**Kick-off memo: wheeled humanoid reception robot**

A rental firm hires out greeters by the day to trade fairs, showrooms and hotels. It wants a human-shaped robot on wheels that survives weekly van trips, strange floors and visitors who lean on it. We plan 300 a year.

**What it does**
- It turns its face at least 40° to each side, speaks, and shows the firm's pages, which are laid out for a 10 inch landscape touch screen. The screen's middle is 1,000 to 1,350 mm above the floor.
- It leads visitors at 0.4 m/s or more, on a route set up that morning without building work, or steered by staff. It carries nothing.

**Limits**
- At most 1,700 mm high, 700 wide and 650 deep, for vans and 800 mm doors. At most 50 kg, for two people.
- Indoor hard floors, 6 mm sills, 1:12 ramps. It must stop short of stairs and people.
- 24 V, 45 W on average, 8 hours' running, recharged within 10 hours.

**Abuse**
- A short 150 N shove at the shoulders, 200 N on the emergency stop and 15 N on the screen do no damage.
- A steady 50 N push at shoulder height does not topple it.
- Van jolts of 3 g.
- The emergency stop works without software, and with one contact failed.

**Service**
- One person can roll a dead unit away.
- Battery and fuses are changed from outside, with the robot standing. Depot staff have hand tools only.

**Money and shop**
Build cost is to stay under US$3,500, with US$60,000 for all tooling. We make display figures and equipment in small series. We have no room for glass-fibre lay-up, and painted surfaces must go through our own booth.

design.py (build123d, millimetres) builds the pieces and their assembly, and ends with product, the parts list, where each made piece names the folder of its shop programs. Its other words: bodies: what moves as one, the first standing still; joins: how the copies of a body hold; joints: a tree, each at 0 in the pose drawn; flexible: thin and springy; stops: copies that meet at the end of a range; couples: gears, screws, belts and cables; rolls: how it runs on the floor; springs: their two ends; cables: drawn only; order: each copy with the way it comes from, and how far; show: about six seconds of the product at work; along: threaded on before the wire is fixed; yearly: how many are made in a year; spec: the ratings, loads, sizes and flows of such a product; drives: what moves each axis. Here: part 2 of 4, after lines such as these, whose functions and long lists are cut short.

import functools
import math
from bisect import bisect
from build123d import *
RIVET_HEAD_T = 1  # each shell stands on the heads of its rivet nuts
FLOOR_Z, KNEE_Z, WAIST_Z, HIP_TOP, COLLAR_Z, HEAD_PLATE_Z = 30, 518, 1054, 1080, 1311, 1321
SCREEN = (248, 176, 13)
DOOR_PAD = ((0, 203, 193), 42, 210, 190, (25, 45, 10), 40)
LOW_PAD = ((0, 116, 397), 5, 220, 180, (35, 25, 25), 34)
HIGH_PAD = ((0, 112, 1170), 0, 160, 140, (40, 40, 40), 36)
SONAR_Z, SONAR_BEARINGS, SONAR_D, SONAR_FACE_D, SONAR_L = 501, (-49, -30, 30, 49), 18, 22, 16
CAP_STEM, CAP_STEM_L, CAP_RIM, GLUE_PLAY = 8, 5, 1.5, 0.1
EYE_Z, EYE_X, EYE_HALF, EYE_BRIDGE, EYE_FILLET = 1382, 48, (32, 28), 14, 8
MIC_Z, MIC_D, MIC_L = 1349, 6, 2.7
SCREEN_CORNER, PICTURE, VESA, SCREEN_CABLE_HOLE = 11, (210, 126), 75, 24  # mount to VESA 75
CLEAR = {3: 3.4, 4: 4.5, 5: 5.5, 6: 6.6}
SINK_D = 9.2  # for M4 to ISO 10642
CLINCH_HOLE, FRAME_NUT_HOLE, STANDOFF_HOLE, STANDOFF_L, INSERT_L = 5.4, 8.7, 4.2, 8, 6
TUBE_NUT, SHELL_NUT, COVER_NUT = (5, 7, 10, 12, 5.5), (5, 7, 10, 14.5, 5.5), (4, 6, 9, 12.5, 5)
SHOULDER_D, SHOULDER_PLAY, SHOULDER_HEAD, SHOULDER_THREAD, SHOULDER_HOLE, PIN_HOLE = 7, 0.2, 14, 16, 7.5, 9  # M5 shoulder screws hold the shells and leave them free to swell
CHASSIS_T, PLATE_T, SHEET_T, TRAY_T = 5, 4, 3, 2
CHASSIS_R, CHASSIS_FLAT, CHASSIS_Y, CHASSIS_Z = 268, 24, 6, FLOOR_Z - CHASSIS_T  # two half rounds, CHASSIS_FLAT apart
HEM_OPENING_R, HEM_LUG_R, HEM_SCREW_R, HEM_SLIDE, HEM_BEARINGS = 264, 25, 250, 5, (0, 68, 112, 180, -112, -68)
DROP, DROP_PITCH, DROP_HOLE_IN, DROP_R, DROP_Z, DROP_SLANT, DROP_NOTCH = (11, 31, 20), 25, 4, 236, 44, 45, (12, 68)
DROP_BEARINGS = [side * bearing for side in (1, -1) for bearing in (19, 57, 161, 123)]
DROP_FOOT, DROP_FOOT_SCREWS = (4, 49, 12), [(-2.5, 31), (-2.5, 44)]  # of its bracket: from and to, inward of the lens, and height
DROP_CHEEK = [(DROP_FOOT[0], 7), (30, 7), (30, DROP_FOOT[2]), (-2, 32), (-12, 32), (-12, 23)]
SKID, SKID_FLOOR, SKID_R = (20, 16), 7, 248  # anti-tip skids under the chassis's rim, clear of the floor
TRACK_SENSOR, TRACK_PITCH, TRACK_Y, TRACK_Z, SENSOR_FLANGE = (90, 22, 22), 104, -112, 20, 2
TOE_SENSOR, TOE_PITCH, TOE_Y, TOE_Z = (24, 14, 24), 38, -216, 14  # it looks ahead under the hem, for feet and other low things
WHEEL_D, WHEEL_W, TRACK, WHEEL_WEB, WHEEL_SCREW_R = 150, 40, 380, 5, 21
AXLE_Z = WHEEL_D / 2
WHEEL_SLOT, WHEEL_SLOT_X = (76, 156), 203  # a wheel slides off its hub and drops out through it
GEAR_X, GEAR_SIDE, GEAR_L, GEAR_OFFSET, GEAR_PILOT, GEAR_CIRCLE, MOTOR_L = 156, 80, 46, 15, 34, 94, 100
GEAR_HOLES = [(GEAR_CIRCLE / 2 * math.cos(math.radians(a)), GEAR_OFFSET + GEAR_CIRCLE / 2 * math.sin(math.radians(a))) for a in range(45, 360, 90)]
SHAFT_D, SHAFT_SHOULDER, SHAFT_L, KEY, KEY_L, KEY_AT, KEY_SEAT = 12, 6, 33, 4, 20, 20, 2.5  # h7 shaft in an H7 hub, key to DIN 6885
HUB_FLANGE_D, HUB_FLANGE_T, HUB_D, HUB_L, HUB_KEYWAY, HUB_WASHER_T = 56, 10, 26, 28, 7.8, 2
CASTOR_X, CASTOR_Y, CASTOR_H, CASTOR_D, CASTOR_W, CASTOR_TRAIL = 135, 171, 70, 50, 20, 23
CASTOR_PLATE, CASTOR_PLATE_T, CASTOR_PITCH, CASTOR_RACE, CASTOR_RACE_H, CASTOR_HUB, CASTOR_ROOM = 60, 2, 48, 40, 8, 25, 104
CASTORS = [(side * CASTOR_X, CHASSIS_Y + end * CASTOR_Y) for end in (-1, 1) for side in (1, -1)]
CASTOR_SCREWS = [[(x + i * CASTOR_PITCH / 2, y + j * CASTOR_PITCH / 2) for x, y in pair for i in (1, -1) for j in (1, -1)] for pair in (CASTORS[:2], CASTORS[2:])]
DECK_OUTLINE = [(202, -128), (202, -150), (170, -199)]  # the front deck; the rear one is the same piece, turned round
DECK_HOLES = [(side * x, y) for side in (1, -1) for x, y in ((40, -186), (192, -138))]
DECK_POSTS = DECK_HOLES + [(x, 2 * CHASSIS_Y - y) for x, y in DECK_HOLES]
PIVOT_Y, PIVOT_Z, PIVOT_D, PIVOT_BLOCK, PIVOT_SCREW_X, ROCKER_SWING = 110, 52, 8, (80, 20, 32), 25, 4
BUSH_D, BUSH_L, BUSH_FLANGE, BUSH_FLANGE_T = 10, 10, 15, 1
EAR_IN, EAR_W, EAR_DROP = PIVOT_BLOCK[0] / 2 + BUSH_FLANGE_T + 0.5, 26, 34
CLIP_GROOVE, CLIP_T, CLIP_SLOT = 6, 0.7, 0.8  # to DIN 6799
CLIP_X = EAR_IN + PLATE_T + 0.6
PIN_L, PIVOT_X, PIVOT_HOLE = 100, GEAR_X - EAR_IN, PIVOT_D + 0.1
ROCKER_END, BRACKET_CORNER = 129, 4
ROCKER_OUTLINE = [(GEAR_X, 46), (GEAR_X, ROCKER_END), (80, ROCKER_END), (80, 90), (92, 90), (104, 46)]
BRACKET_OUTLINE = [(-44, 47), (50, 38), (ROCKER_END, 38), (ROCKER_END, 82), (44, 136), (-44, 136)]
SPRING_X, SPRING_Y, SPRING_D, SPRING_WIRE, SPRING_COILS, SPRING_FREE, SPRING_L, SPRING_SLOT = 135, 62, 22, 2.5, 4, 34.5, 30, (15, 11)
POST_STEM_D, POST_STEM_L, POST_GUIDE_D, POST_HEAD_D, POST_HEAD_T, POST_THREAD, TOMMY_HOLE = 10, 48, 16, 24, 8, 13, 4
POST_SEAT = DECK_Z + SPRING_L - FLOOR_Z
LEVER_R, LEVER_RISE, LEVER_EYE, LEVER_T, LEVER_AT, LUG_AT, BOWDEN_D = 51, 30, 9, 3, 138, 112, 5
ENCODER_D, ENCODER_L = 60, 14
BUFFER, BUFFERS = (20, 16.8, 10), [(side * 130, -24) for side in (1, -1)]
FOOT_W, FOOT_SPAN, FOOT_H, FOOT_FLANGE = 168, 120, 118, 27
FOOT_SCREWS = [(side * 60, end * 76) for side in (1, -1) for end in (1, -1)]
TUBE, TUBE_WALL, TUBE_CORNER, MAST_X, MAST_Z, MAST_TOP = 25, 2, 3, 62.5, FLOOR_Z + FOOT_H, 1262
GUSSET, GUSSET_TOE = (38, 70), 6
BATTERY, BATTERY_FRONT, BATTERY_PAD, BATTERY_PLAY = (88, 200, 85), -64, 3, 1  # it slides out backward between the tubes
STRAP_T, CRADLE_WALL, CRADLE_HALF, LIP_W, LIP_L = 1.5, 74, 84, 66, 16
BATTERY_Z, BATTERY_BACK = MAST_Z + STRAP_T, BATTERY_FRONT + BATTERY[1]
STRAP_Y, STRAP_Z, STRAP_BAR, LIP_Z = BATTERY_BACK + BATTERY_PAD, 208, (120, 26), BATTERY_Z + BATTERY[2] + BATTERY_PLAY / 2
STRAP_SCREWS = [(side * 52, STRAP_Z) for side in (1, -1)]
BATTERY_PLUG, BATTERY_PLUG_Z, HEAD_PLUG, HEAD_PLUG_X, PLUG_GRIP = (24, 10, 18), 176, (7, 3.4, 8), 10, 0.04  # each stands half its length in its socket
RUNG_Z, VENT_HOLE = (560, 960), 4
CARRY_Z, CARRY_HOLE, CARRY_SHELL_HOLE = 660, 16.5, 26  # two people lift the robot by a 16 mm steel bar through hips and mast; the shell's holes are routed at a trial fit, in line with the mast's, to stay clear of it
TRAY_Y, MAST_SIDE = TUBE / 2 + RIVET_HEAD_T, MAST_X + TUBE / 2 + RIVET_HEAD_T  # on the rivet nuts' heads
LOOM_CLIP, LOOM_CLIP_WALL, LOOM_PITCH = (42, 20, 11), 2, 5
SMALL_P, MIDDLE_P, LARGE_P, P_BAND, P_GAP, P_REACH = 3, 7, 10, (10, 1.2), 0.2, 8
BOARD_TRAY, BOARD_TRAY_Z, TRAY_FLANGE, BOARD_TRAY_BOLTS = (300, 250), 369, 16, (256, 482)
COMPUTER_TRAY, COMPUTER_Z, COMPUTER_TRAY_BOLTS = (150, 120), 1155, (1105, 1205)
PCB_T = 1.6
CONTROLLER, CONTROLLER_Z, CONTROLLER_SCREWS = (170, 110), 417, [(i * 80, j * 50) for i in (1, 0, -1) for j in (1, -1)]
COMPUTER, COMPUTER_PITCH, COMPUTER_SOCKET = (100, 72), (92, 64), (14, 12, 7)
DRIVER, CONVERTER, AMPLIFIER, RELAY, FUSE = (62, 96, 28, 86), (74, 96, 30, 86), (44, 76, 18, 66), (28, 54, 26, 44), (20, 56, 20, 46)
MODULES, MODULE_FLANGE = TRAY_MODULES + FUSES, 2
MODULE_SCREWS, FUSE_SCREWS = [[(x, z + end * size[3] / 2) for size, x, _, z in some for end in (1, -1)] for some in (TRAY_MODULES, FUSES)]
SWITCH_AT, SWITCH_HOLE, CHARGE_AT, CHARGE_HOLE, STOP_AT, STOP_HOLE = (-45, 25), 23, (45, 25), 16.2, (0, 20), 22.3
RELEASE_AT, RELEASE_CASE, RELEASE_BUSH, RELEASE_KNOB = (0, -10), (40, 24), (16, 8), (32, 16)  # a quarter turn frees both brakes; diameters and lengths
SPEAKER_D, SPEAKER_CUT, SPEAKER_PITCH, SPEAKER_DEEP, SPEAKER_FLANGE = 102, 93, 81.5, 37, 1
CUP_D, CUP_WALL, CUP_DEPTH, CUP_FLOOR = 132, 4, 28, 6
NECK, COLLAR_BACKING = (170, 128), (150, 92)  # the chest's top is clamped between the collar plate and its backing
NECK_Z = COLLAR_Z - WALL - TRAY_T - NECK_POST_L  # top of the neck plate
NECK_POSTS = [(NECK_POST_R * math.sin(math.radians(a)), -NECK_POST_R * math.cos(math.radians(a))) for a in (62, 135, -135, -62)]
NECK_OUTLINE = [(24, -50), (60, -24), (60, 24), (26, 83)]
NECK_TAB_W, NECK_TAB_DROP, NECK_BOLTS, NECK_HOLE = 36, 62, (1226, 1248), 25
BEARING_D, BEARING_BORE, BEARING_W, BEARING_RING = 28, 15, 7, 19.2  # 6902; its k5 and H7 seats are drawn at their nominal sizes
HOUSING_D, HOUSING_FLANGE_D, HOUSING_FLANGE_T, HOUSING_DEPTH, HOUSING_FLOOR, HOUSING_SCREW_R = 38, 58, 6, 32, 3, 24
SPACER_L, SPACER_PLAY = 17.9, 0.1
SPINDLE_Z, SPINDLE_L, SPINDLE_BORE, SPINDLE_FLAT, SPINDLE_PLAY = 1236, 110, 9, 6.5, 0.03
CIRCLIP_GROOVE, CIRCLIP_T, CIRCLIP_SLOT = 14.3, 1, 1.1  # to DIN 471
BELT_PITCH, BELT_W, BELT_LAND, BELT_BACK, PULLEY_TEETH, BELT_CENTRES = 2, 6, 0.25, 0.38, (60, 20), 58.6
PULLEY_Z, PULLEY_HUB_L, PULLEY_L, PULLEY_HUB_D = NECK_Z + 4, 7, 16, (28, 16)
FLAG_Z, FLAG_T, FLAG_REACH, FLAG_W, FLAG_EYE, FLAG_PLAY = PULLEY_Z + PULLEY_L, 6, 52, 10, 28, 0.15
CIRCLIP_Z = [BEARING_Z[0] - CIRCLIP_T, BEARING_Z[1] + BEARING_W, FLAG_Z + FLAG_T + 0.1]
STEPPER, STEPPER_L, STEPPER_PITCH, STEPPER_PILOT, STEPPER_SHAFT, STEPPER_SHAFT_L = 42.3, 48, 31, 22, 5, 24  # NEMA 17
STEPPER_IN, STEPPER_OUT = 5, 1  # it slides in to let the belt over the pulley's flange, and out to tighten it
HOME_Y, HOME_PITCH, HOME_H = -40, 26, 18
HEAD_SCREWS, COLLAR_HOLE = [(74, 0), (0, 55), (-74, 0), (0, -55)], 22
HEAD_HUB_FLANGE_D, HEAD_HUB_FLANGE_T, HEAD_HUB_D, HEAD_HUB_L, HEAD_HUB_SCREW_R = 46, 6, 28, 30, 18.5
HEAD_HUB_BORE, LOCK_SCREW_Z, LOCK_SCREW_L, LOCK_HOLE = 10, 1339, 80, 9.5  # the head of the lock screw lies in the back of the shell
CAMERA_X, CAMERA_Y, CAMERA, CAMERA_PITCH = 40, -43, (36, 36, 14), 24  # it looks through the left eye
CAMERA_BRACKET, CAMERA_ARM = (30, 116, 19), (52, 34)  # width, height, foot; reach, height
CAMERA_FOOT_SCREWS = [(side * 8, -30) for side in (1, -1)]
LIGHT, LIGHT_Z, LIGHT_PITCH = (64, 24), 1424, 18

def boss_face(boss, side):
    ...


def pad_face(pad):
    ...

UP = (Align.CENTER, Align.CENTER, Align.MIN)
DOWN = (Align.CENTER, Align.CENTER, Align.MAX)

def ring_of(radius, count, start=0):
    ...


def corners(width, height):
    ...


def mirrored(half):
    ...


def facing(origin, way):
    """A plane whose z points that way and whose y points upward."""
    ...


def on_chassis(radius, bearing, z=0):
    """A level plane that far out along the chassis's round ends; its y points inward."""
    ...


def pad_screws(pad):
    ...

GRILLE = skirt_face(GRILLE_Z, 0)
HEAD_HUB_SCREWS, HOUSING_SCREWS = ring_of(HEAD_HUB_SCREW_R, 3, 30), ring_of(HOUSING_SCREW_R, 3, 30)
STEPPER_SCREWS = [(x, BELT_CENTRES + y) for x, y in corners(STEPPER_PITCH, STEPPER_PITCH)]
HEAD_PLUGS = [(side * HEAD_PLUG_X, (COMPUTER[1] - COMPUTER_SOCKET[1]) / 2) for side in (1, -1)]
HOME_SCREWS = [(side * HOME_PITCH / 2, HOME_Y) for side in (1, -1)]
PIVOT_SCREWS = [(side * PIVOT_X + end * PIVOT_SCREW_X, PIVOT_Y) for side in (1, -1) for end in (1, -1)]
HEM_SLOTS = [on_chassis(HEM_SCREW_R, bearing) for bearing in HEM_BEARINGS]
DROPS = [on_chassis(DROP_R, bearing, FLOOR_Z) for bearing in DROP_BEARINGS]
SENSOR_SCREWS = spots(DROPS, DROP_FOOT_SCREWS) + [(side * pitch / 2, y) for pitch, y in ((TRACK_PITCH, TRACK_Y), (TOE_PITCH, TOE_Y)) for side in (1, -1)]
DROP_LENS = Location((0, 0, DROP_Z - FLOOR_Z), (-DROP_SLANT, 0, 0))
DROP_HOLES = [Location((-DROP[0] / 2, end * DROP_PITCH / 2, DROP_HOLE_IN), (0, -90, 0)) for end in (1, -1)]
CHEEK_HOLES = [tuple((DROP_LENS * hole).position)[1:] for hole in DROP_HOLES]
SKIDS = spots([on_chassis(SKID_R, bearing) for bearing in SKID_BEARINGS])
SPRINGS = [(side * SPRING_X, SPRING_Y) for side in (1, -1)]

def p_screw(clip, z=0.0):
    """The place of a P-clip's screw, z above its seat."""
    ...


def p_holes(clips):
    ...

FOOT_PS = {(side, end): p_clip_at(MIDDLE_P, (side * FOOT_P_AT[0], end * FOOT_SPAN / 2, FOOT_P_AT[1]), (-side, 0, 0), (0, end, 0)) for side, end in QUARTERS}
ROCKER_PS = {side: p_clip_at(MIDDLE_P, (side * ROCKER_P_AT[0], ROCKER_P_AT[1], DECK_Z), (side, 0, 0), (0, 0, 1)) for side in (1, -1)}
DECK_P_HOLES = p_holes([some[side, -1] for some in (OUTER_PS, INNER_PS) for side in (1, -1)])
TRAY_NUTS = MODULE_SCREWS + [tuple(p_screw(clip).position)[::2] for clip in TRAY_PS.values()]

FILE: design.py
# ---------------------------------------------------------------- running gear
def folded(line, t, plane, width):
    """Sheet of thickness t along that middle line, with right-angled bends to an inside radius of t."""
    way = [Vector(p) for p in line]
    lefts = [Vector(0, 0, 1).cross(b - a).normalized() for a, b in zip(way, way[1:])]
    steps, turns = [lefts[0], *[a + b for a, b in zip(lefts, lefts[1:])], lefts[-1]], [a.cross(b).Z for a, b in zip(lefts, lefts[1:])]
    skins = {side: [p + step * (side * t / 2) for p, step in zip(way, steps)] for side in (1, -1)}
    with BuildPart(mode=Mode.PRIVATE) as sheet:
        with BuildSketch(plane.offset(-width / 2)) as section:
            Polygon(*skins[-1], *skins[1][::-1], align=None)
            for side, skin in skins.items():
                for corner, turn in zip(skin[1:], turns):
                    fillet(section.vertices().sort_by_distance(corner)[0], t if side * turn > 0 else 2 * t)
        extrude(amount=width)
    return sheet.part


def hat_line(span, height, flange, t):
    half = [(span / 2 + flange, t / 2), ((span - t) / 2, t / 2), ((span - t) / 2, height - t / 2)]
    return mirrored(half)


def make_chassis_plate():
    with BuildPart() as plate:
        with BuildSketch():
            with Locations((0, CHASSIS_Y)):
                SlotCenterToCenter(CHASSIS_FLAT, 2 * CHASSIS_R)
            with GridLocations(2 * WHEEL_SLOT_X, 0, 2, 1):
                RectangleRounded(*WHEEL_SLOT, 8, mode=Mode.SUBTRACT)
            with Locations(CASTORS):
                Circle(CASTOR_ROOM / 2, mode=Mode.SUBTRACT)
            with Locations(DECK_POSTS + PIVOT_SCREWS + SPRINGS + FOOT_SCREWS):
                Circle(CLEAR[6] / 2, mode=Mode.SUBTRACT)
            with Locations(*HEM_SLOTS):
                SlotCenterToCenter(HEM_SLIDE, SHOULDER_HOLE, rotation=90, mode=Mode.SUBTRACT)
            with Locations(*[on_chassis(CHASSIS_R, bearing) for bearing in DROP_BEARINGS]):
                RectangleRounded(*DROP_NOTCH, 3, mode=Mode.SUBTRACT)
            for size, y in ((TRACK_SENSOR, TRACK_Y), (TOE_SENSOR, TOE_Y)):
                with Locations((0, y)):
                    RectangleRounded(size[0] + 2, size[1] + 2, 2, mode=Mode.SUBTRACT)
            with Locations(SENSOR_SCREWS):
                Circle(1.5, mode=Mode.SUBTRACT)  # M3
            with Locations(SKIDS):
                Circle(3, mode=Mode.SUBTRACT)  # M6
        extrude(amount=CHASSIS_T)
    return plate.part


def make_drop_bracket():
    """An angle whose cheek holds a drop sensor at its slant."""
    start, end, height = DROP_FOOT
    cheek = (DROP[0] + SENSOR_FLANGE) / 2
    with BuildPart() as bracket:
        add(folded([(-cheek - SENSOR_FLANGE / 2, SENSOR_FLANGE / 2), (cheek, SENSOR_FLANGE / 2), (cheek, height)], SENSOR_FLANGE, Plane.XZ.offset(-(start + end) / 2), end - start))
        with BuildSketch(Plane.YZ.offset(DROP[0] / 2)) as side:
            Polygon(*DROP_CHEEK, align=None)
            fillet(side.vertices().filter_by(lambda v: v.X < 0), 3)
        extrude(amount=SENSOR_FLANGE)
        with BuildSketch(Plane.YZ.offset(DROP[0] / 2)), Locations(CHEEK_HOLES):
            Circle(1.5)  # M3
        extrude(amount=SENSOR_FLANGE, mode=Mode.SUBTRACT)
        with Locations(DROP_FOOT_SCREWS):
            Hole(CLEAR[3] / 2)
    return bracket.part


def make_motor_bracket():
    """The upright web of a rocker; its x and y are the robot's y and z."""
    with BuildPart() as bracket:
        with BuildSketch() as web:
            Polygon(*BRACKET_OUTLINE, align=None)
            fillet(web.vertices(), BRACKET_CORNER)
            with Locations((0, AXLE_Z)):
                Circle(GEAR_PILOT / 2 + 0.15, mode=Mode.SUBTRACT)
                with Locations(GEAR_HOLES):
                    Circle(CLEAR[5] / 2 + 0.25, mode=Mode.SUBTRACT)
            with Locations((PIVOT_Y, PIVOT_Z)):
                Circle(PIVOT_HOLE / 2, mode=Mode.SUBTRACT)
        extrude(amount=PLATE_T)
    return bracket.part


def turned(outline):
    """A round piece from its half section (radius, z)."""
    with BuildPart(mode=Mode.PRIVATE) as piece:
        with BuildSketch(Plane.XZ):
            Polygon(*outline, align=None)
        revolve(axis=Axis.Z)
    return piece.part


LEAD = 0.5  # lead-in chamfer of turned pieces


def flanged_outline(flange_d, flange_t, d, length):
    """The outside of a hub with a flange on z = 0, from the flange to the small end."""
    return [(flange_d / 2 - LEAD, 0), (flange_d / 2, LEAD), (flange_d / 2, flange_t - LEAD), (flange_d / 2 - LEAD, flange_t), (d / 2, flange_t), (d / 2, length - LEAD), (d / 2 - LEAD, length)]


def make_wheel_hub():
    with BuildPart() as hub:
        add(turned([(SHAFT_D / 2, LEAD), (SHAFT_D / 2 + LEAD, 0), *flanged_outline(HUB_FLANGE_D, HUB_FLANGE_T, HUB_D, HUB_L), (SHAFT_D / 2, HUB_L)]))
        Box(HUB_KEYWAY, KEY, HUB_L, align=(Align.MIN, Align.CENTER, Align.MIN), mode=Mode.SUBTRACT)
        with Locations(ring_of(WHEEL_SCREW_R, 4, 45)):
            Hole(2.5)  # M5
    return hub.part


def make_castor_deck():
    with BuildPart() as deck:
        with BuildSketch() as plan:
            Polygon(*mirrored(DECK_OUTLINE)[::-1], align=None)
            fillet(plan.vertices(), 8)
            with Locations(DECK_HOLES):
                Circle(CLEAR[6] / 2, mode=Mode.SUBTRACT)
            with Locations(DECK_P_HOLES):
                Circle(2, mode=Mode.SUBTRACT)  # M4
            with Locations(CASTOR_SCREWS[0]):
                Circle(FRAME_NUT_HOLE / 2, mode=Mode.SUBTRACT)
        extrude(amount=PLATE_T)
    return deck.part


def make_left_rocker():
    """The shelf that is welded to the motor bracket, with the spring's seat and the inner ear of the pivot."""
    ear, top = PIVOT_X - EAR_IN - PLATE_T / 2, PLATE_T / 2
    with BuildPart() as rocker:
        with BuildSketch() as plan:
            Polygon(*ROCKER_OUTLINE, align=None)
            fillet(plan.vertices().filter_by(lambda v: v.X < GEAR_X - 1), BRACKET_CORNER)
            with Locations(SPRINGS[0]):
                SlotOverall(*SPRING_SLOT, rotation=90, mode=Mode.SUBTRACT)
            with Locations(p_holes([ROCKER_PS[1]])):
                Circle(2, mode=Mode.SUBTRACT)  # M4
        extrude(amount=PLATE_T)
        add(folded([(ear, -EAR_DROP), (ear, top), (PIVOT_X, top)], PLATE_T, Plane.XZ.offset(-PIVOT_Y), EAR_W))
        with Locations(Location((ear, PIVOT_Y, PIVOT_Z - CASTOR_H), (0, 90, 0))):
            Hole(PIVOT_HOLE / 2)
    return rocker.part


def make_right_rocker():
    with BuildPart() as rocker:
        mirror(make_left_rocker(), Plane.YZ)
    return rocker.part


def make_pivot_block():
    with BuildPart() as block:
        Box(*PIVOT_BLOCK, align=UP)
        with Locations(*[Location((side * PIVOT_BLOCK[0] / 2, 0, PIVOT_Z - FLOOR_Z), (0, side * 90, 0)) for side in (1, -1)]):
            CounterSinkHole(BUSH_D / 2, BUSH_D / 2 + LEAD, PIVOT_BLOCK[0] / 2, 90)
        with GridLocations(2 * PIVOT_SCREW_X, 0, 2, 1):
            Cylinder(3, 10, align=UP, mode=Mode.SUBTRACT)  # M6
            Cylinder(2.5, 13, align=UP, mode=Mode.SUBTRACT)
    return block.part


def make_pivot_pin():
    r, half = PIVOT_D / 2, PIN_L / 2
    end = [(r, CLIP_X), (CLIP_GROOVE / 2, CLIP_X), (CLIP_GROOVE / 2, CLIP_X + CLIP_SLOT), (r, CLIP_X + CLIP_SLOT), (r, half - LEAD), (r - LEAD, half), (0, half)]
    with BuildPart() as pin:
        add(turned([(x, -z) for x, z in end[::-1]] + end))
    return pin.part


def make_wheel_spring():
    with BuildPart() as spring:
        Cylinder(SPRING_D / 2, SPRING_L, align=UP)
        Hole(SPRING_D / 2 - SPRING_WIRE)
    return spring.part


def make_spring_post():
    """It stands on the chassis and passes through the rocker; the spring bears under its head. A pin through the head holds it while it is screwed down."""
    stem, guide, head, top = POST_STEM_D / 2, POST_GUIDE_D / 2, POST_HEAD_D / 2, POST_SEAT + POST_HEAD_T
    with BuildPart() as post:
        add(turned([(0, 0), (stem - LEAD, 0), (stem, LEAD), (stem, POST_STEM_L), (guide, POST_STEM_L), (guide, POST_SEAT), (head, POST_SEAT), (head, top - LEAD), (head - LEAD, top), (0, top)]))
        Cylinder(3, POST_THREAD, align=UP, mode=Mode.SUBTRACT)  # M6
        Cylinder(2.5, POST_THREAD + 3, align=UP, mode=Mode.SUBTRACT)
        with Locations(Location((0, 0, top - POST_HEAD_T / 2), (90, 0, 0))):
            Hole(TOMMY_HOLE / 2)
    return post.part


# ---------------------------------------------------------------- mast
def make_mast_foot():
    with BuildPart() as foot:
        add(folded(hat_line(FOOT_SPAN, FOOT_H, FOOT_FLANGE, PLATE_T), PLATE_T, Plane.YZ, FOOT_W))
        with Locations(FOOT_SCREWS):
            Hole(FRAME_NUT_HOLE / 2)
        with Locations(*[Pos(0, 0, -FLOOR_Z) * p_screw(clip) for clip in FOOT_PS.values()]):
            Hole(2, PLATE_T)  # M4
    return foot.part


def square_tube(length):
    with BuildPart(mode=Mode.PRIVATE) as tube:
        with BuildSketch():
            RectangleRounded(TUBE, TUBE, TUBE_CORNER)
            RectangleRounded(TUBE - 2 * TUBE_WALL, TUBE - 2 * TUBE_WALL, TUBE_CORNER - TUBE_WALL, mode=Mode.SUBTRACT)
        extrude(amount=length)
    return tube.part


def make_mast_tube():
    with BuildPart() as tube:
        add(square_tube(MAST_TOP - MAST_Z))
        with Locations(*[Location((0, 0, z - MAST_Z), (-90, 0, 0)) for z in BOARD_TRAY_BOLTS + COMPUTER_TRAY_BOLTS]):
            Cylinder(TUBE_NUT[1] / 2, TUBE, align=UP, mode=Mode.SUBTRACT)
        with Locations(*[Location((0, 0, z - MAST_Z), (0, 90, 0)) for z in NECK_BOLTS]):  # through both walls, so that one tube serves left and right
            Cylinder(TUBE_NUT[1] / 2, 2 * TUBE, mode=Mode.SUBTRACT)
        with Locations(Location((0, 0, CARRY_Z - MAST_Z), (0, 90, 0))):
            Cylinder(CARRY_HOLE / 2, 2 * TUBE, mode=Mode.SUBTRACT)
    return tube.part


RUNG_L = 2 * MAST_X - TUBE


def make_mast_rung():
    with BuildPart() as rung:
        add(square_tube(RUNG_L))
        with Locations(Location((0, 0, RUNG_L / 2), (0, 90, 0))):
            Cylinder(VENT_HOLE / 2, 2 * TUBE, mode=Mode.SUBTRACT)
    return rung.part


def make_mast_gusset():
    with BuildPart() as gusset:
        with BuildSketch():
            Polygon((0, 0), (GUSSET[0], 0), (GUSSET[0], GUSSET_TOE), (GUSSET_TOE, GUSSET[1]), (0, GUSSET[1]), align=None)
        extrude(amount=PLATE_T)
    return gusset.part


def make_battery_tray():
    """A channel with a hooked end in front, and two flanges behind for the strap and the fuses."""
    t, start, end = STRAP_T, BATTERY_FRONT + STRAP_T, STRAP_Y - 2 * STRAP_T
    side, front, lip, flange_z = (BATTERY[0] + BATTERY_PLAY + t) / 2, BATTERY_FRONT - t / 2, LIP_Z - MAST_Z + t / 2, 4 * t
    with BuildPart() as tray:
        add(folded(mirrored([(side, CRADLE_WALL), (side, t / 2)]), t, Plane.XZ.offset(-(start + end) / 2), end - start))
        add(folded([(0, t / 2), (front, t / 2), (front, lip), (BATTERY_FRONT + LIP_L, lip)], t, Plane.YZ, LIP_W))
        for s in (1, -1):
            add(folded([(s * side, 0), (s * side, STRAP_Y - t / 2), (s * CRADLE_HALF, STRAP_Y - t / 2)], t, Plane.XY.offset((CRADLE_WALL + flange_z) / 2), CRADLE_WALL - flange_z))
        with BuildSketch(Plane.XZ.offset(-STRAP_Y)), Locations([(x, z - MAST_Z) for x, z in STRAP_SCREWS + FUSE_SCREWS]):
            Circle(CLINCH_HOLE / 2)
        extrude(amount=t, mode=Mode.SUBTRACT)
    return tray.part


def make_battery_strap():
    """A bar across the battery's end, with a lip over its top."""
    lip = LIP_Z - STRAP_Z + STRAP_T / 2
    with BuildPart() as strap:
        with BuildSketch():
            RectangleRounded(*STRAP_BAR, 4)
            with Locations([(x, 0) for x, _ in STRAP_SCREWS]):
                Circle(CLEAR[4] / 2, mode=Mode.SUBTRACT)
        extrude(amount=STRAP_T)
        add(folded([(0, STRAP_T / 2), (lip, STRAP_T / 2), (lip, -BATTERY_PAD - LIP_L)], STRAP_T, Plane.YZ, LIP_W))
    return strap.part


def make_battery_pad():
    """Cut from 4 mm foam and drawn a little into the strap that squeezes it."""
    with BuildPart() as pad:
        with BuildSketch():
            RectangleRounded(LIP_W, STRAP_BAR[1] - 2, 4)
        extrude(amount=BATTERY_PAD + 1)
    return pad.part


def make_board_tray():
    """Its front lies on z = 0, and x runs as seen from behind."""
    side = (BOARD_TRAY[0] - TRAY_T) / 2
    with BuildPart() as tray:
        add(folded(mirrored([(side, -TRAY_FLANGE), (side, TRAY_T / 2)]), TRAY_T, Plane.XZ, BOARD_TRAY[1]))
        with Locations([(s * MAST_X, z - BOARD_TRAY_Z) for s in (1, -1) for z in BOARD_TRAY_BOLTS]):
            Hole(CLEAR[6] / 2)
        with Locations([(-x, z - BOARD_TRAY_Z) for x, z in TRAY_NUTS]):
            Hole(CLINCH_HOLE / 2)
        with Locations((0, CONTROLLER_Z - BOARD_TRAY_Z)), Locations(CONTROLLER_SCREWS):
            Hole(STANDOFF_HOLE / 2)
    return tray.part


def make_computer_tray():
    with BuildPart() as tray:
        with BuildSketch():
            RectangleRounded(*COMPUTER_TRAY, 6)
            with Locations([(s * MAST_X, z - COMPUTER_Z) for s in (1, -1) for z in COMPUTER_TRAY_BOLTS]):
                Circle(CLEAR[6] / 2, mode=Mode.SUBTRACT)
            with GridLocations(*COMPUTER_PITCH, 2, 2):
                Circle(STANDOFF_HOLE / 2, mode=Mode.SUBTRACT)
        extrude(amount=TRAY_T)
    return tray.part


def bare_board(size, holes):
    with BuildPart() as board:
        with BuildSketch():
            RectangleRounded(*size, 3)
            with Locations(holes):
                Circle(1.6, mode=Mode.SUBTRACT)
        extrude(amount=PCB_T)
    return board.part


def make_controller_board():
    return bare_board(CONTROLLER, CONTROLLER_SCREWS)


LIGHT_SCREWS = [(side * LIGHT_PITCH / 2, 0) for side in (1, -1)]


def make_light_board():
    return bare_board(LIGHT, LIGHT_SCREWS)

# ---------------------------------------------------------------- neck
def make_neck_plate():
    side = MAST_SIDE + SHEET_T / 2
    with BuildPart() as plate:
        with BuildSketch() as plan:
            Polygon(*mirrored(NECK_OUTLINE), align=None)
            fillet(plan.vertices(), 4)
        extrude(amount=-SHEET_T)
        add(folded(mirrored([(side, -NECK_TAB_DROP), (side, -SHEET_T / 2)]), SHEET_T, Plane.XZ, NECK_TAB_W))
        Hole(NECK_HOLE / 2)
        with Locations(NECK_POSTS + HOUSING_SCREWS):
            Hole(CLEAR[4] / 2)
        with Locations(HOME_SCREWS):
            Hole(1.5)  # M3
        with BuildSketch(), Locations((0, (STEPPER_OUT - STEPPER_IN) / 2)):  # the stepper slides to take the belt and to tighten it
            with Locations((0, BELT_CENTRES)):
                SlotCenterToCenter(STEPPER_IN + STEPPER_OUT, STEPPER_PILOT + 0.5, rotation=90)
            with Locations(STEPPER_SCREWS):
                SlotCenterToCenter(STEPPER_IN + STEPPER_OUT, CLEAR[3], rotation=90)
        extrude(amount=-SHEET_T, mode=Mode.SUBTRACT)
        with BuildSketch(Plane.YZ), Locations([(0, z - NECK_Z) for z in NECK_BOLTS]):
            Circle(CLEAR[5] / 2 + 0.25)
        extrude(amount=2 * side, both=True, mode=Mode.SUBTRACT)
    return plate.part


def make_collar_plate():
    with BuildPart() as plate:
        with BuildSketch():
            SlotOverall(*NECK)
            Circle(COLLAR_HOLE / 2, mode=Mode.SUBTRACT)
        extrude(amount=PLATE_T)
        with Locations([(x, y, PLATE_T) for x, y in NECK_POSTS]):
            CounterSinkHole(CLEAR[4] / 2, SINK_D / 2, counter_sink_angle=90)
    return plate.part


def make_collar_backing():
    with BuildPart() as plate:
        with BuildSketch():
            SlotOverall(*COLLAR_BACKING)
            Circle(NECK_HOLE / 2, mode=Mode.SUBTRACT)
            with Locations(NECK_POSTS):
                Circle(CLEAR[4] / 2, mode=Mode.SUBTRACT)
        extrude(amount=TRAY_T)
    return plate.part


HOUSING_L = HOUSING_DEPTH + HOUSING_FLOOR


def make_bearing_housing():
    bore = BEARING_D / 2
    with BuildPart() as housing:
        add(turned([(bore, LEAD), (bore + LEAD, 0), *flanged_outline(HOUSING_FLANGE_D, HOUSING_FLANGE_T, HOUSING_D, HOUSING_L),
                    (NECK_HOLE / 2, HOUSING_L), (NECK_HOLE / 2, HOUSING_DEPTH), (bore, HOUSING_DEPTH)]))
        with Locations([(x, -y) for x, y in HOUSING_SCREWS]):
            Hole(2, HOUSING_FLANGE_T)  # M4
    return housing.part


def make_bearing_spacer():
    with BuildPart() as spacer:
        Cylinder((BEARING_D - SPACER_PLAY) / 2, SPACER_L, align=UP)
        Hole(NECK_HOLE / 2)
    return spacer.part


SPINDLE_GROOVES = [round(z - SPINDLE_Z, 2) for z in (CIRCLIP_Z[0] + CIRCLIP_T - CIRCLIP_SLOT, *CIRCLIP_Z[1:])]


def make_neck_spindle():
    r = BEARING_BORE / 2
    with BuildPart() as spindle:
        end = [(SPINDLE_BORE / 2, LEAD), (SPINDLE_BORE / 2 + LEAD, 0), (r - LEAD, 0), (r, LEAD)]
        add(turned(end + [(x, SPINDLE_L - z) for x, z in end[::-1]]))
        with BuildSketch(Plane.XZ), Locations([(CIRCLIP_GROOVE / 2, z) for z in SPINDLE_GROOVES]):
            Rectangle(1, CIRCLIP_SLOT, align=Align.MIN)
        revolve(axis=Axis.Z, mode=Mode.SUBTRACT)
        with Locations((0, SPINDLE_FLAT, PULLEY_Z - SPINDLE_Z)):
            Box(BEARING_BORE, r, SPINDLE_L, align=(Align.CENTER, Align.MIN, Align.MIN), mode=Mode.SUBTRACT)
    return spindle.part


def make_stop_flag():
    """Trips the home switch, and meets the front neck posts a little past each end of the range. A set screw locks it on the spindle's flat."""
    with BuildPart() as flag:
        with BuildSketch() as plan:
            Circle(FLAG_EYE / 2)
            Rectangle(FLAG_W, FLAG_REACH, align=(Align.CENTER, Align.MAX))
            fillet(plan.vertices().filter_by(lambda v: v.Y < -1), 2)
            with BuildSketch(mode=Mode.SUBTRACT):
                Circle(BEARING_BORE / 2 + FLAG_PLAY)
                with Locations((0, SPINDLE_FLAT + FLAG_PLAY)):
                    Rectangle(BEARING_BORE, 4, align=(Align.CENTER, Align.MIN), mode=Mode.SUBTRACT)
        extrude(amount=FLAG_T)
        with Locations(Location((0, FLAG_EYE / 2, FLAG_T / 2), (-90, 0, 0))):
            Hole(1.5, FLAG_EYE / 2)  # M3
    return flag.part


HEAD_HUB_SEAT = SPINDLE_Z + SPINDLE_L - HEAD_PLATE_Z


def make_head_hub():
    bore = (BEARING_BORE + SPINDLE_PLAY) / 2
    with BuildPart() as hub:
        add(turned([(bore, LEAD), (bore + LEAD, 0), *flanged_outline(HEAD_HUB_FLANGE_D, HEAD_HUB_FLANGE_T, HEAD_HUB_D, HEAD_HUB_L),
                    (HEAD_HUB_BORE / 2, HEAD_HUB_L), (HEAD_HUB_BORE / 2, HEAD_HUB_SEAT), (bore, HEAD_HUB_SEAT)]))
        with Locations(HEAD_HUB_SCREWS):
            Hole(2, HEAD_HUB_FLANGE_T)  # M4
        with Locations(Location((0, HEAD_HUB_D / 2, LOCK_SCREW_Z - HEAD_PLATE_Z), (-90, 0, 0))):
            CounterSinkHole(2.5, 2.5 + 2 * LEAD, HEAD_HUB_D / 2, 90)  # M5
    return hub.part


def make_head_plate():
    with BuildPart() as plate:
        with BuildSketch():
            SlotOverall(*NECK)
        extrude(amount=PLATE_T)
        Hole(BEARING_BORE / 2 + 0.5)
        with Locations(CAMERA_FOOT_SCREWS):
            Hole(1.5)  # M3
        with Locations(*[Location((x, y, 0), (180, 0, 0)) for x, y in HEAD_SCREWS + HEAD_HUB_SCREWS]):
            CounterSinkHole(CLEAR[4] / 2, SINK_D / 2, counter_sink_angle=90)
    return plate.part


def make_camera_bracket():
    width, height, foot = CAMERA_BRACKET
    with BuildPart() as bracket:
        add(folded([(foot, TRAY_T / 2), (TRAY_T / 2, TRAY_T / 2), (TRAY_T / 2, height)], TRAY_T, Plane.YZ, width))
        with Locations([(x, y - CAMERA_Y) for x, y in CAMERA_FOOT_SCREWS]):
            Hole(CLEAR[3] / 2)
        with BuildSketch(Plane.XZ) as arm, Locations((0, EYE_Z - HEAD_PLATE_Z)):
            Rectangle(*CAMERA_ARM, align=(Align.MIN, Align.CENTER))
            fillet(arm.vertices().group_by(Axis.X)[-1], 4)
        extrude(amount=-TRAY_T)
        with BuildSketch(Plane.XZ):
            with Locations((CAMERA_X, EYE_Z - HEAD_PLATE_Z)):
                with GridLocations(0, CAMERA_PITCH, 1, 2):
                    Circle(CLEAR[3] / 2)
                Circle(6)  # for the camera's plug
            with Locations([(x, LIGHT_Z - HEAD_PLATE_Z) for x, _ in LIGHT_SCREWS]):
                Circle(STANDOFF_HOLE / 2)
        extrude(amount=-TRAY_T, mode=Mode.SUBTRACT)
    return bracket.part


# ---------------------------------------------------------------- bought units
def release_arm(hole):
    with BuildSketch(mode=Mode.PRIVATE) as arm:
        SlotCenterPoint((LEVER_R / 2, 0), (LEVER_R, 0), LEVER_EYE)
        with Locations((LEVER_R, 0)):
            Circle(hole / 2, mode=Mode.SUBTRACT)
    return arm.sketch


def make_brake_lever():
    """The yoke of the brake's hand release."""
    with BuildPart() as lever:
        with BuildSketch():
            add(release_arm(2))
            Circle(ENCODER_D / 2 + 6)
            Circle(ENCODER_D / 2, mode=Mode.SUBTRACT)
        extrude(amount=-LEVER_T)
    return lever.part


def make_gearmotor_case():
    """The shaft lies along z, the face on z = 0."""
    with BuildPart() as case:
        with BuildSketch(), Locations((0, GEAR_OFFSET)):
            RectangleRounded(GEAR_SIDE, GEAR_SIDE, 7)
        extrude(amount=-GEAR_L - 10)
        with Locations((0, GEAR_OFFSET, -GEAR_L)):
            Cylinder(GEAR_SIDE / 2 - 1, MOTOR_L - ENCODER_L, align=DOWN)  # motor and brake
            Cylinder(ENCODER_D / 2, MOTOR_L, align=DOWN)  # encoder cover
        with BuildSketch(Plane.XY.offset(-LUG_AT)), Locations(*[Location((0, GEAR_OFFSET, 0), turn) for turn in (LEVER_RISE, 180 - LEVER_RISE)]):
            add(release_arm(BOWDEN_D + 0.2))
        extrude(amount=-LEVER_T)
        Cylinder(GEAR_PILOT / 2, 3, align=UP)
        Hole(7.55, 30)
        with Locations(GEAR_HOLES):
            Hole(2.5, 12)
    return case.part


def make_gearmotor_shaft():
    with BuildPart() as shaft:
        r = SHAFT_D / 2
        add(turned([(0, -29.9), (7.5, -29.9), (7.5, SHAFT_SHOULDER), (r, SHAFT_SHOULDER), (r, SHAFT_L - LEAD), (r - LEAD, SHAFT_L), (2.5, SHAFT_L), (2.5, SHAFT_L - 13), (0, SHAFT_L - 13)]))
        add(key_body(), mode=Mode.SUBTRACT)
    return shaft.part


def key_body():
    with BuildPart(mode=Mode.PRIVATE) as key:
        with BuildSketch(Plane.XZ.offset(KEY_SEAT - SHAFT_D / 2)), Locations((0, KEY_AT)):
            SlotOverall(KEY_L, KEY, rotation=90)
        extrude(amount=-KEY)
    return key.part


def make_key():
    return key_body()


WEB_AT = SHAFT_SHOULDER + HUB_FLANGE_T
WHEEL_AT, RIM_R = TRACK / 2 - GEAR_X - WHEEL_W / 2, 56


def make_tyre():
    with BuildPart() as tyre:
        with Locations((0, 0, WHEEL_AT)):
            Cylinder(WHEEL_D / 2, WHEEL_W, align=UP)
        fillet(tyre.edges().filter_by(GeomType.CIRCLE), 8)
        Hole(RIM_R)
    return tyre.part


def make_wheel_centre():
    bore, rim, far = HUB_D / 2 + 0.05, RIM_R - 4, WHEEL_AT + WHEEL_W
    with BuildPart() as centre:
        add(turned([(bore, WEB_AT), (rim, WEB_AT), (rim, WHEEL_AT), (RIM_R, WHEEL_AT), (RIM_R, far), (rim, far), (rim, WEB_AT + WHEEL_WEB), (bore, WEB_AT + WHEEL_WEB)]))
        with Locations(ring_of(WHEEL_SCREW_R, 4, 45)):
            Hole(CLEAR[5] / 2)
        with PolarLocations(39, 6):
            Hole(8)
    return centre.part


CROWN_Z, CASTOR_AXLE = -CASTOR_PLATE_T - CASTOR_RACE_H, Location((0, CASTOR_TRAIL, CASTOR_D / 2 - CASTOR_H), (0, 90, 0))


def make_castor_plate():
    with BuildPart() as plate:
        with BuildSketch():
            RectangleRounded(CASTOR_PLATE, CASTOR_PLATE, 5)
            with GridLocations(CASTOR_PITCH, CASTOR_PITCH, 2, 2):
                Circle(3.2, mode=Mode.SUBTRACT)
        extrude(amount=-CASTOR_PLATE_T)
        add(turned([(0, -1), (15, -1), (18.5, -5.8), (4, -5.8), (4, CROWN_Z - 2.2), (6, CROWN_Z - 2.2), (4, CROWN_Z - 4), (0, CROWN_Z - 4)]))  # upper race and king pin
    return plate.part


def make_castor_fork():
    with BuildPart() as fork:
        with BuildSketch(Plane.YZ):
            with Locations((CASTOR_TRAIL, CASTOR_D / 2 - CASTOR_H)):
                Circle(8)
            with Locations((0, CROWN_Z - 4)):
                Rectangle(CASTOR_RACE, 8)
            make_hull()
        extrude(amount=CASTOR_HUB / 2 + 2, both=True)
        with Locations((0, 0, CROWN_Z - 2)):
            Box(CASTOR_HUB, 2 * CASTOR_H, CASTOR_H, align=DOWN, mode=Mode.SUBTRACT)
        with Locations((0, 0, CROWN_Z)):
            Cone(CASTOR_RACE / 2, 18.5, 4, align=UP)  # lower race
            Hole(4.1, 5)
        with Locations(CASTOR_AXLE):
            Cylinder(3, CASTOR_HUB + 12)
    return fork.part


def make_castor_wheel():
    with BuildPart() as wheel:
        with Locations(CASTOR_AXLE):
            Cylinder(CASTOR_D / 2, CASTOR_W)
        fillet(wheel.edges().filter_by(GeomType.CIRCLE), 3)
        with Locations(CASTOR_AXLE):
            Cylinder(7.5, CASTOR_HUB - 0.4)
            Hole(3.1)
    return wheel.part


def make_battery():
    with BuildPart() as pack:
        Box(*BATTERY, align=UP)
        fillet(pack.edges(), 4)
        with Locations(facing((0, BATTERY[1] / 2, BATTERY_PLUG_Z - BATTERY_Z), (0, 1, 0))):
            add(plug(BATTERY_PLUG, PLUG_GRIP), mode=Mode.SUBTRACT)
    return pack.part


def plug(size, less=0):
    """Two bevelled corners key it. Its contacts are not drawn"""
    with BuildPart(mode=Mode.PRIVATE) as body:
        Box(size[0] - less, size[1] - less, size[2])
        chamfer(body.edges().filter_by(Axis.Z).group_by(Axis.X)[-1], size[1] / 4)
    return body.part


def make_battery_plug():
    return plug(BATTERY_PLUG)


def make_head_plug():
    return plug(HEAD_PLUG)


def floor_sensor(size, pitch, below):
    """A block with a flange on z = 0; its window is not drawn"""
    with BuildPart() as sensor:
        with BuildSketch():
            RectangleRounded(pitch + 8, size[1], 3)
            with GridLocations(pitch, 0, 2, 1):
                Circle(CLEAR[3] / 2, mode=Mode.SUBTRACT)
        extrude(amount=SENSOR_FLANGE)
        with Locations((0, 0, -below)):
            Box(*size, align=UP)
    return sensor.part


def make_drop_sensor():
    """It looks along -z from the origin."""
    with BuildPart() as sensor:
        Box(*DROP, align=UP)
        with Locations(*DROP_HOLES):
            Hole(CLEAR[3] / 2)
    return sensor.part


def make_track_sensor():
    return floor_sensor(TRACK_SENSOR, TRACK_PITCH, FLOOR_Z - TRACK_Z)


def make_toe_sensor():
    return floor_sensor(TOE_SENSOR, TOE_PITCH, FLOOR_Z - TOE_Z)


def module(size, fins):
    """A cased module: flange with two holes, body with fins, two terminal strips on top."""
    width, length, height, pitch = size
    with BuildPart() as unit:
        with BuildSketch():
            RectangleRounded(width, length, 3)
            with GridLocations(0, pitch, 1, 2):
                Circle(CLEAR[4] / 2, mode=Mode.SUBTRACT)
        extrude(amount=MODULE_FLANGE)
        Box(width, pitch - 12, height - 6, align=UP)
        with GridLocations(0, pitch - 22, 1, 2):
            Box(width - 6, 8, height, align=UP)
        if fins:
            with GridLocations((width - 2) / (fins - 1), 0, fins, 1):
                Box(2, pitch - 36, height - 1, align=UP)
    return unit.part


def make_wheel_driver():
    return module(DRIVER, 9)


def make_converter():
    return module(CONVERTER, 11)


def make_amplifier():
    return module(AMPLIFIER, 6)


def make_relay():
    return module(RELAY, 0)


def make_fuse_holder():
    return module(FUSE, 0)


def make_computer():
    with BuildPart() as board:
        add(bare_board(COMPUTER, corners(*COMPUTER_PITCH)))
        with Locations((0, 0, PCB_T)):
            with GridLocations(4, 0, 9, 1):
                Box(1.5, 32, 11, align=UP)  # heat sink
            Box(33.5, 32, 4, align=UP)
            with GridLocations(2 * HEAD_PLUG_X, COMPUTER[1] - COMPUTER_SOCKET[1], 4, 2):
                Box(*COMPUTER_SOCKET, align=UP)
        with Locations([(x, y, PCB_T + COMPUTER_SOCKET[2]) for x, y in HEAD_PLUGS]):
            add(plug(HEAD_PLUG, PLUG_GRIP), mode=Mode.SUBTRACT)
    return board.part


def make_screen():
    with BuildPart() as case:
        with BuildSketch():
            RectangleRounded(*SCREEN[:2], SCREEN_CORNER)
        extrude(amount=SCREEN[2])
        fillet(case.edges().group_by(Axis.Z)[0], 4)
        fillet(case.edges().group_by(Axis.Z)[-1], 1.5)
        with BuildSketch(Plane.XY.offset(SCREEN[2])):
            RectangleRounded(SCREEN[0] - 8, SCREEN[1] - 8, SCREEN_CORNER - 4)
        extrude(amount=-0.6, mode=Mode.SUBTRACT)
        with Locations((0, 0, SCREEN[2])):
            Box(PICTURE[0] + 2, PICTURE[1] + 2, 2, align=DOWN, mode=Mode.SUBTRACT)
            with Locations((0, (SCREEN[1] + PICTURE[1]) / 4)):
                Hole(2, 1.5)  # its own camera
        with GridLocations(VESA, VESA, 2, 2):
            Cylinder(2, 8, align=UP, mode=Mode.SUBTRACT)
    return case.part


def make_screen_panel():
    with BuildPart() as panel:
        with Locations((0, 0, SCREEN[2] - 2)):
            Box(*PICTURE, 1.3, align=UP)
    return panel.part


def make_sonar():
    with BuildPart() as sonar:
        r = (SONAR_D - GLUE_PLAY) / 2
        add(turned([(0, -SONAR_L), (r - 1, -SONAR_L), (r, 1 - SONAR_L), (r, 0.15), (SONAR_FACE_D / 2, 0.15), (SONAR_FACE_D / 2, 1), (SONAR_FACE_D / 2 - 1.5, 2),
                    (8, 2), (8, 1.2), (7.4, 1.2), (7.4, 2), (0, 2)]))
    return sonar.part


def make_speaker():
    """The front of its flange lies on z = 0."""
    rim = SPEAKER_CUT / 2 - 1.5
    with BuildPart() as speaker:
        with BuildSketch():
            RectangleRounded(SPEAKER_D, SPEAKER_D, 14)
            with GridLocations(SPEAKER_PITCH, SPEAKER_PITCH, 2, 2):
                Circle(CLEAR[4] / 2, mode=Mode.SUBTRACT)
            Circle(rim - 1, mode=Mode.SUBTRACT)
        extrude(amount=-SPEAKER_FLANGE)
        add(turned([(0, -11), (9, -13), (14, -17), (rim - 1, 0), (rim, 0), (rim, -2), (33, -21), (30, -21), (30, -SPEAKER_DEEP), (0, -SPEAKER_DEEP)]))
    return speaker.part


def make_microphone():
    with BuildPart() as capsule:
        with Locations((0, 0, -1)):
            Cylinder(MIC_D / 2, MIC_L, align=DOWN)
    return capsule.part


def make_camera():
    with BuildPart() as camera:
        with BuildSketch():
            RectangleRounded(*CAMERA[:2], 3)
        extrude(amount=CAMERA[2])
        Cylinder(7, CAMERA[2] + 18, align=UP)
        with GridLocations(0, CAMERA_PITCH, 1, 2):
            Cylinder(1.5, 6, align=UP, mode=Mode.SUBTRACT)
    return camera.part


def make_main_switch():
    with BuildPart() as switch:
        r = SWITCH_HOLE / 2 - 0.1
        add(turned([(0, -17), (r, -17), (r, 0), (13, 0), (12, 2.2), (0, 2.2)]))
        with GridLocations(2 * r, 0, 2, 1):
            Box(5, 6, 14, align=DOWN, mode=Mode.SUBTRACT)
        with BuildSketch(Plane.XZ):  # two wings spring out behind the panel
            Polygon((r - 1.2, -14), (r - 0.3, -14), (r + 0.7, -TRAY_T), (r - 0.2, -TRAY_T), align=None)
            mirror(about=Plane.YZ)
        extrude(amount=2, both=True)
        with Locations((0, 0, -17)), GridLocations(0, 7, 1, 2):
            Box(6.3, 0.8, 8, align=DOWN)
    return switch.part


def make_switch_rocker():
    with BuildPart() as rocker:
        with Locations((0, 0, 2.2)):
            Cylinder(9.6, 6, align=UP)
        split(bisect_by=Plane((0, 0, 4.6), z_dir=(0, 0.18, 1)), keep=Keep.BOTTOM)
    return rocker.part


def make_charge_socket():
    """The panel's back lies on z = 0."""
    with BuildPart() as socket:
        add(turned([(0, -7.5), (8, -7.5), (8, -2.5), (9.5, -2.5), (9.5, 0), (8, 0), (8, 11.5), (6.6, 11.5), (6.6, 2), (0, 2)]))
        with Locations((0, 0, -12)), PolarLocations(3.8, 3):
            Cylinder(1, 21, align=UP)
    return socket.part


def make_release_control():
    """The panel's back lies on z = 0."""
    with BuildPart() as control:
        Cylinder(RELEASE_CASE[0] / 2, RELEASE_CASE[1], align=DOWN)
        Cylinder(RELEASE_BUSH[0] / 2, RELEASE_BUSH[1], align=UP)
    return control.part


def make_release_knob():
    d, height = RELEASE_KNOB
    with BuildPart() as knob:
        Cylinder(d / 2, height / 4, align=UP)
        with BuildSketch():
            SlotOverall(d - 2, d / 4, rotation=90)
        extrude(amount=height)
        fillet(knob.edges().group_by(Axis.Z)[-1], 2)
    return knob.part


def make_stop_button():
    with BuildPart() as body:
        add(turned([(0, -13), (11, -13), (11, 0), (14.75, 0), (14.75, 10), (13.75, 11), (0, 11)]))
    return body.part


def make_stop_head():
    with BuildPart() as head:
        add(turned([(0, 11), (9, 11), (9, 20), (20, 20), (20, 39), (0, 39)]))
        fillet(head.edges().group_by(Axis.Z)[-1], 9)
    return head.part


def make_stop_contacts():
    with BuildPart() as contacts:
        with Locations((0, 0, -13)):
            Box(29.5, 29.5, 6, align=DOWN)
            with GridLocations(10, 0, 2, 1):
                Box(9.7, 38, 34, align=DOWN)
    return contacts.part


def make_stepper():
    with BuildPart() as motor:
        Box(STEPPER, STEPPER, STEPPER_L, align=DOWN)
        chamfer(motor.edges().filter_by(Axis.Z), 4.5)
        Cylinder(STEPPER_PILOT / 2, 2, align=UP)
        Hole(STEPPER_SHAFT / 2 + 0.05, 40)
        with GridLocations(STEPPER_PITCH, STEPPER_PITCH, 2, 2):
            Hole(1.5, 4.5)
    return motor.part


def make_stepper_shaft():
    with BuildPart() as shaft:
        with Locations((0, 0, STEPPER_SHAFT_L)):
            Cylinder(STEPPER_SHAFT / 2, STEPPER_SHAFT_L + 39.9, align=DOWN)
            with Locations((0, STEPPER_SHAFT / 2 - 0.5)):
                Box(STEPPER_SHAFT, 1, 18, align=(Align.CENTER, Align.MIN, Align.MAX), mode=Mode.SUBTRACT)
    return shaft.part


LAND_R = [teeth * BELT_PITCH / (2 * math.pi) - BELT_LAND for teeth in PULLEY_TEETH]


def pulley(k, bore, screw):
    r, hub, rim = LAND_R[k], PULLEY_HUB_D[k] / 2, LAND_R[k] + 2
    with BuildPart() as wheel:
        add(turned([(bore / 2, 0), (hub, 0), (hub, PULLEY_HUB_L), (rim, PULLEY_HUB_L), (rim, PULLEY_HUB_L + 1), (r, PULLEY_HUB_L + 1),
                    (r, PULLEY_L - 1), (rim, PULLEY_L - 1), (rim, PULLEY_L), (bore / 2, PULLEY_L)]))
        with Locations((0, 0, PULLEY_HUB_L + 1)), PolarLocations(r - 0.15, PULLEY_TEETH[k]):
            Cylinder(0.6, BELT_W + 1, align=UP, mode=Mode.SUBTRACT)
        with Locations(Location((0, 0, PULLEY_HUB_L / 2), (-90, 0, 0))):
            Cylinder(screw / 2, hub + 1, align=UP, mode=Mode.SUBTRACT)
    return wheel.part


def make_spindle_pulley():
    return pulley(0, BEARING_BORE + SPINDLE_PLAY, 5)


def make_motor_pulley():
    return pulley(1, STEPPER_SHAFT + SPINDLE_PLAY, 3)


def make_belt():
    slant = math.asin((LAND_R[0] - LAND_R[1]) / BELT_CENTRES)
    with BuildPart() as belt:
        with BuildSketch():
            for more, mode in ((BELT_LAND + BELT_BACK, Mode.ADD), (0, Mode.SUBTRACT)):
                big, small = [((r + more) * math.cos(slant), y + (r + more) * math.sin(slant)) for r, y in zip(LAND_R, (0, BELT_CENTRES))]
                with BuildLine():
                    Line(big, small)
                    ThreePointArc(small, (0, BELT_CENTRES + LAND_R[1] + more), (-small[0], small[1]))
                    Line((-small[0], small[1]), (-big[0], big[1]))
                    ThreePointArc((-big[0], big[1]), (0, -LAND_R[0] - more), big)
                make_face(mode=mode)
        extrude(amount=BELT_W)
    return belt.part


def make_home_switch():
    with BuildPart() as switch:
        with BuildSketch():
            SlotCenterToCenter(HOME_PITCH, 8)
            with GridLocations(HOME_PITCH, 0, 2, 1):
                Circle(CLEAR[3] / 2, mode=Mode.SUBTRACT)
        extrude(amount=3)
        Box(16, 14, HOME_H, align=UP)
    return switch.part


# ---------------------------------------------------------------- standard parts
def sleeve(outer, inner, z0, z1):
    return turned([(inner / 2, z0), (outer / 2, z0), (outer / 2, z1), (inner / 2, z1)])


def hexagon(flats, bore, z0, z1):
    with BuildPart(mode=Mode.PRIVATE) as body:
        with BuildSketch(Plane.XY.offset(z0)):
            RegularPolygon(flats / 2, 6, major_radius=False)
            if bore:
                Circle(bore / 2, mode=Mode.SUBTRACT)
        extrude(amount=z1 - z0)
    return body.part


def screw(d, length, head, key):
    """head: its outline (radius, z) from the shank up to the top; key: across flats and depth of the socket."""
    with BuildPart() as part:
        add(turned([(0, -length), (d / 2 - 0.4, -length), (d / 2, 0.4 - length), *head, (0, head[-1][1])]))
        add(hexagon(key[0], 0, head[-1][1] - key[1], head[-1][1]), mode=Mode.SUBTRACT)
    return part.part


def cap_screw(d, length):
    r = {5: 4.25, 6: 5}[d]
    return screw(d, length, [(d / 2, 0), (r, 0), (r, d - 0.5), (r - 0.5, d)], (d - 1, d / 2))


def button_screw(d, length):
    r, high = 0.95 * d, 0.55 * d
    return screw(d, length, [(d / 2, 0), (r, 0), (r, 0.15 * high), (0.8 * r, 0.62 * high), (0.45 * r, high)], ({3: 2, 4: 2.5, 5: 3}[d], 0.3 * d))


def sunk_screw(length):
    return screw(4, length, [(2, -2.48), (4.48, 0)], (2.5, 1.5))


def set_screw(d, length):
    return screw(d, length, [(d / 2, 0)], (d / 2, d / 2))


def clinch_nut(d, hole, outside, height):
    return turned([(d / 2, -0.9), (hole / 2, -0.9), (hole / 2, 0), (outside / 2, 0), (outside / 2, height), (d / 2, height)])


def shoulder_screw(grip):
    r, head, length = SHOULDER_D / 2, SHOULDER_HEAD / 2, grip + SHOULDER_PLAY
    return screw(5, SHOULDER_THREAD, [(2.5, 0), (r, 0), (r, length), (head, length), (head, length + 1), (head / 2, length + 3)], (3, 2.5))


def rivet_nut(size):
    """Drawn without the collar that setting folds up behind the wall"""
    d, hole, head, depth, length = size
    r, neck = hole / 2, d / 2 + 0.3
    return turned([(d / 2, -depth), (r - 0.2, -depth), (r, 0.4 - depth), (r, 0), (head / 2, 0), (head / 2, RIVET_HEAD_T), (neck, RIVET_HEAD_T), (neck, length - depth), (d / 2, length - depth)])


def make_buffer():
    return turned([(0, -BUFFER[2]), (BUFFER[1] / 2, -BUFFER[2]), (BUFFER[0] / 2, 0), (0, 0)])


def make_loom_clip():
    """Its lid is drawn shut"""
    with BuildPart() as clip:
        Box(*LOOM_CLIP, align=UP)
        with Locations((0, 0, LOOM_CLIP_WALL)):
            Box(LOOM_CLIP[0] - 2 * LOOM_CLIP_WALL, LOOM_CLIP[1], LOOM_CLIP[2] - 2 * LOOM_CLIP_WALL, align=UP, mode=Mode.SUBTRACT)
    return clip.part


P_LEGS = 2 * P_BAND[1] + P_GAP


def p_clip(bore):
    """Its two legs are drawn as one"""
    (width, t), reach = P_BAND, bore / 2 + P_REACH
    with BuildPart() as clip:
        with BuildSketch(Plane.XZ):
            Rectangle(reach + width / 2, P_LEGS, align=Align.MIN)
            with Locations((0, bore / 2 + t)):
                Circle(bore / 2 + t)
                Circle(bore / 2, mode=Mode.SUBTRACT)
        extrude(amount=width / 2, both=True)
        fillet(clip.edges().filter_by(Axis.Z).group_by(Axis.X)[-1], 0.4 * width)
        with Locations((reach, 0)):
            Hole(2.2)
    return clip.part


def make_skid():
    with BuildPart() as skid:
        Cylinder(SKID[0] / 2, SKID[1], align=UP)
        fillet(skid.edges().group_by(Axis.Z)[-1], 3)
        with Locations((0, 0, SKID[1])):
            CounterBoreHole(CLEAR[6] / 2, 5.5, SKID[1] - SKID_FLOOR)
    return skid.part


def make_bush():
    bore = PIVOT_D / 2 + 0.03
    return turned([(bore, BUSH_FLANGE_T - BUSH_L), (BUSH_D / 2, BUSH_FLANGE_T - BUSH_L), (BUSH_D / 2, 0), (BUSH_FLANGE / 2, 0), (BUSH_FLANGE / 2, BUSH_FLANGE_T), (bore, BUSH_FLANGE_T)])


def open_ring(outer, inner, t, gap):
    with BuildPart() as ring:
        add(sleeve(outer, inner, 0, t))
        Box(gap, outer, t, align=(Align.CENTER, Align.MIN, Align.MIN), mode=Mode.SUBTRACT)
    return ring.part


# ---------------------------------------------------------------- where the pieces lie
FLIP = Rot(180, 0, 0)
SIDES = (1, -1)  # the robot's left, then its right
DRIVES = [Plane((side * GEAR_X, 0, AXLE_Z), x_dir=(0, side, 0), z_dir=(side, 0, 0)) for side in SIDES]
BOARD_FACE, COMPUTER_FACE = facing((0, TRAY_Y, BOARD_TRAY_Z), (0, 1, 0)), facing((0, TRAY_Y, COMPUTER_Z), (0, 1, 0))
CONTROLLER_FACE = facing((0, TRAY_Y, CONTROLLER_Z), (0, 1, 0))
MODULE_FACES = [facing((x, y, z), (0, 1, 0)) for _, x, y, z in MODULES]
STRAP_FACE, PIVOTS = facing((0, STRAP_Y, STRAP_Z), (0, 1, 0)), [(side * PIVOT_X, PIVOT_Y) for side in SIDES]
GUSSETS = [Plane((side * MAST_X - end * PLATE_T / 2, end * TUBE / 2, MAST_Z), x_dir=(0, end, 0), z_dir=(end, 0, 0)).location for side in SIDES for end in (1, -1)]
DOOR_FACE, LOW_FACE, HIGH_FACE = [pad_face(pad).offset(RIVET_HEAD_T) for pad in (DOOR_PAD, LOW_PAD, HIGH_PAD)]  # the backs of the hatches
CUP_FACE = GRILLE.offset(-CUP_DEPTH)
CAMERA_FACE, LIGHT_FACE = facing((CAMERA_X, CAMERA_Y, EYE_Z), (0, -1, 0)), facing((0, CAMERA_Y, LIGHT_Z), (0, 1, 0))
STEPPER_Z = NECK_Z - SHEET_T
DECKS = [Location((0, 0, CASTOR_H)), Location((0, 2 * CHASSIS_Y, CASTOR_H), 180)]
LENSES = [face.location * DROP_LENS for face in DROPS]
LEVERS = [drive.location * Location((0, GEAR_OFFSET, -LEVER_AT), turn) for drive, turn in zip(DRIVES, (LEVER_RISE, 180 - LEVER_RISE))]
TRAY_BOLTS = [(side * MAST_X, z) for heights in (BOARD_TRAY_BOLTS, COMPUTER_TRAY_BOLTS) for side in SIDES for z in heights]


def on(face, z=0.0, points=((0, 0),), turn=Rot()):
    """The places of those points, z above the face."""
    return [face.location * Pos(x, y, z) * turn for x, y in points]


def from_above(z, points):
    return on(Plane.XY, z, points)


def from_below(z, points):
    return on(Plane.XY, z, points, FLIP)

def level(y, way, points):
    """Places (x, z) on an upright plane across the robot; way is 1 toward its back."""
    return [facing((x, y, z), (0, way, 0)).location for x, z in points]


def sideways(x, y, heights):
    """Places on both sides of the robot."""
    return [facing((side * x, y, z), (side, 0, 0)).location for side in SIDES for z in heights]


def on_pivots(reach):
    """Places at both ends of each pivot."""
    return [facing((x + end * reach, y, PIVOT_Z), (end, 0, 0)).location for x, y in PIVOTS for end in (1, -1)]


def bosses(boss):
    return [boss_face(boss, side).location for side in SIDES]


def in_drives(z=0.0, points=((0, 0),), turn=Rot()):
    return [place for drive in DRIVES for place in on(drive, z, points, turn)]


def on_hatches(z):
    return [place for pad in (DOOR_PAD, LOW_PAD, HIGH_PAD) for place in on(pad_face(pad), z, pad_screws(pad))]


def board_posts(z):
    return on(CONTROLLER_FACE, z, CONTROLLER_SCREWS) + on(COMPUTER_FACE, z, corners(*COMPUTER_PITCH)) + on(LIGHT_FACE, z, LIGHT_SCREWS)
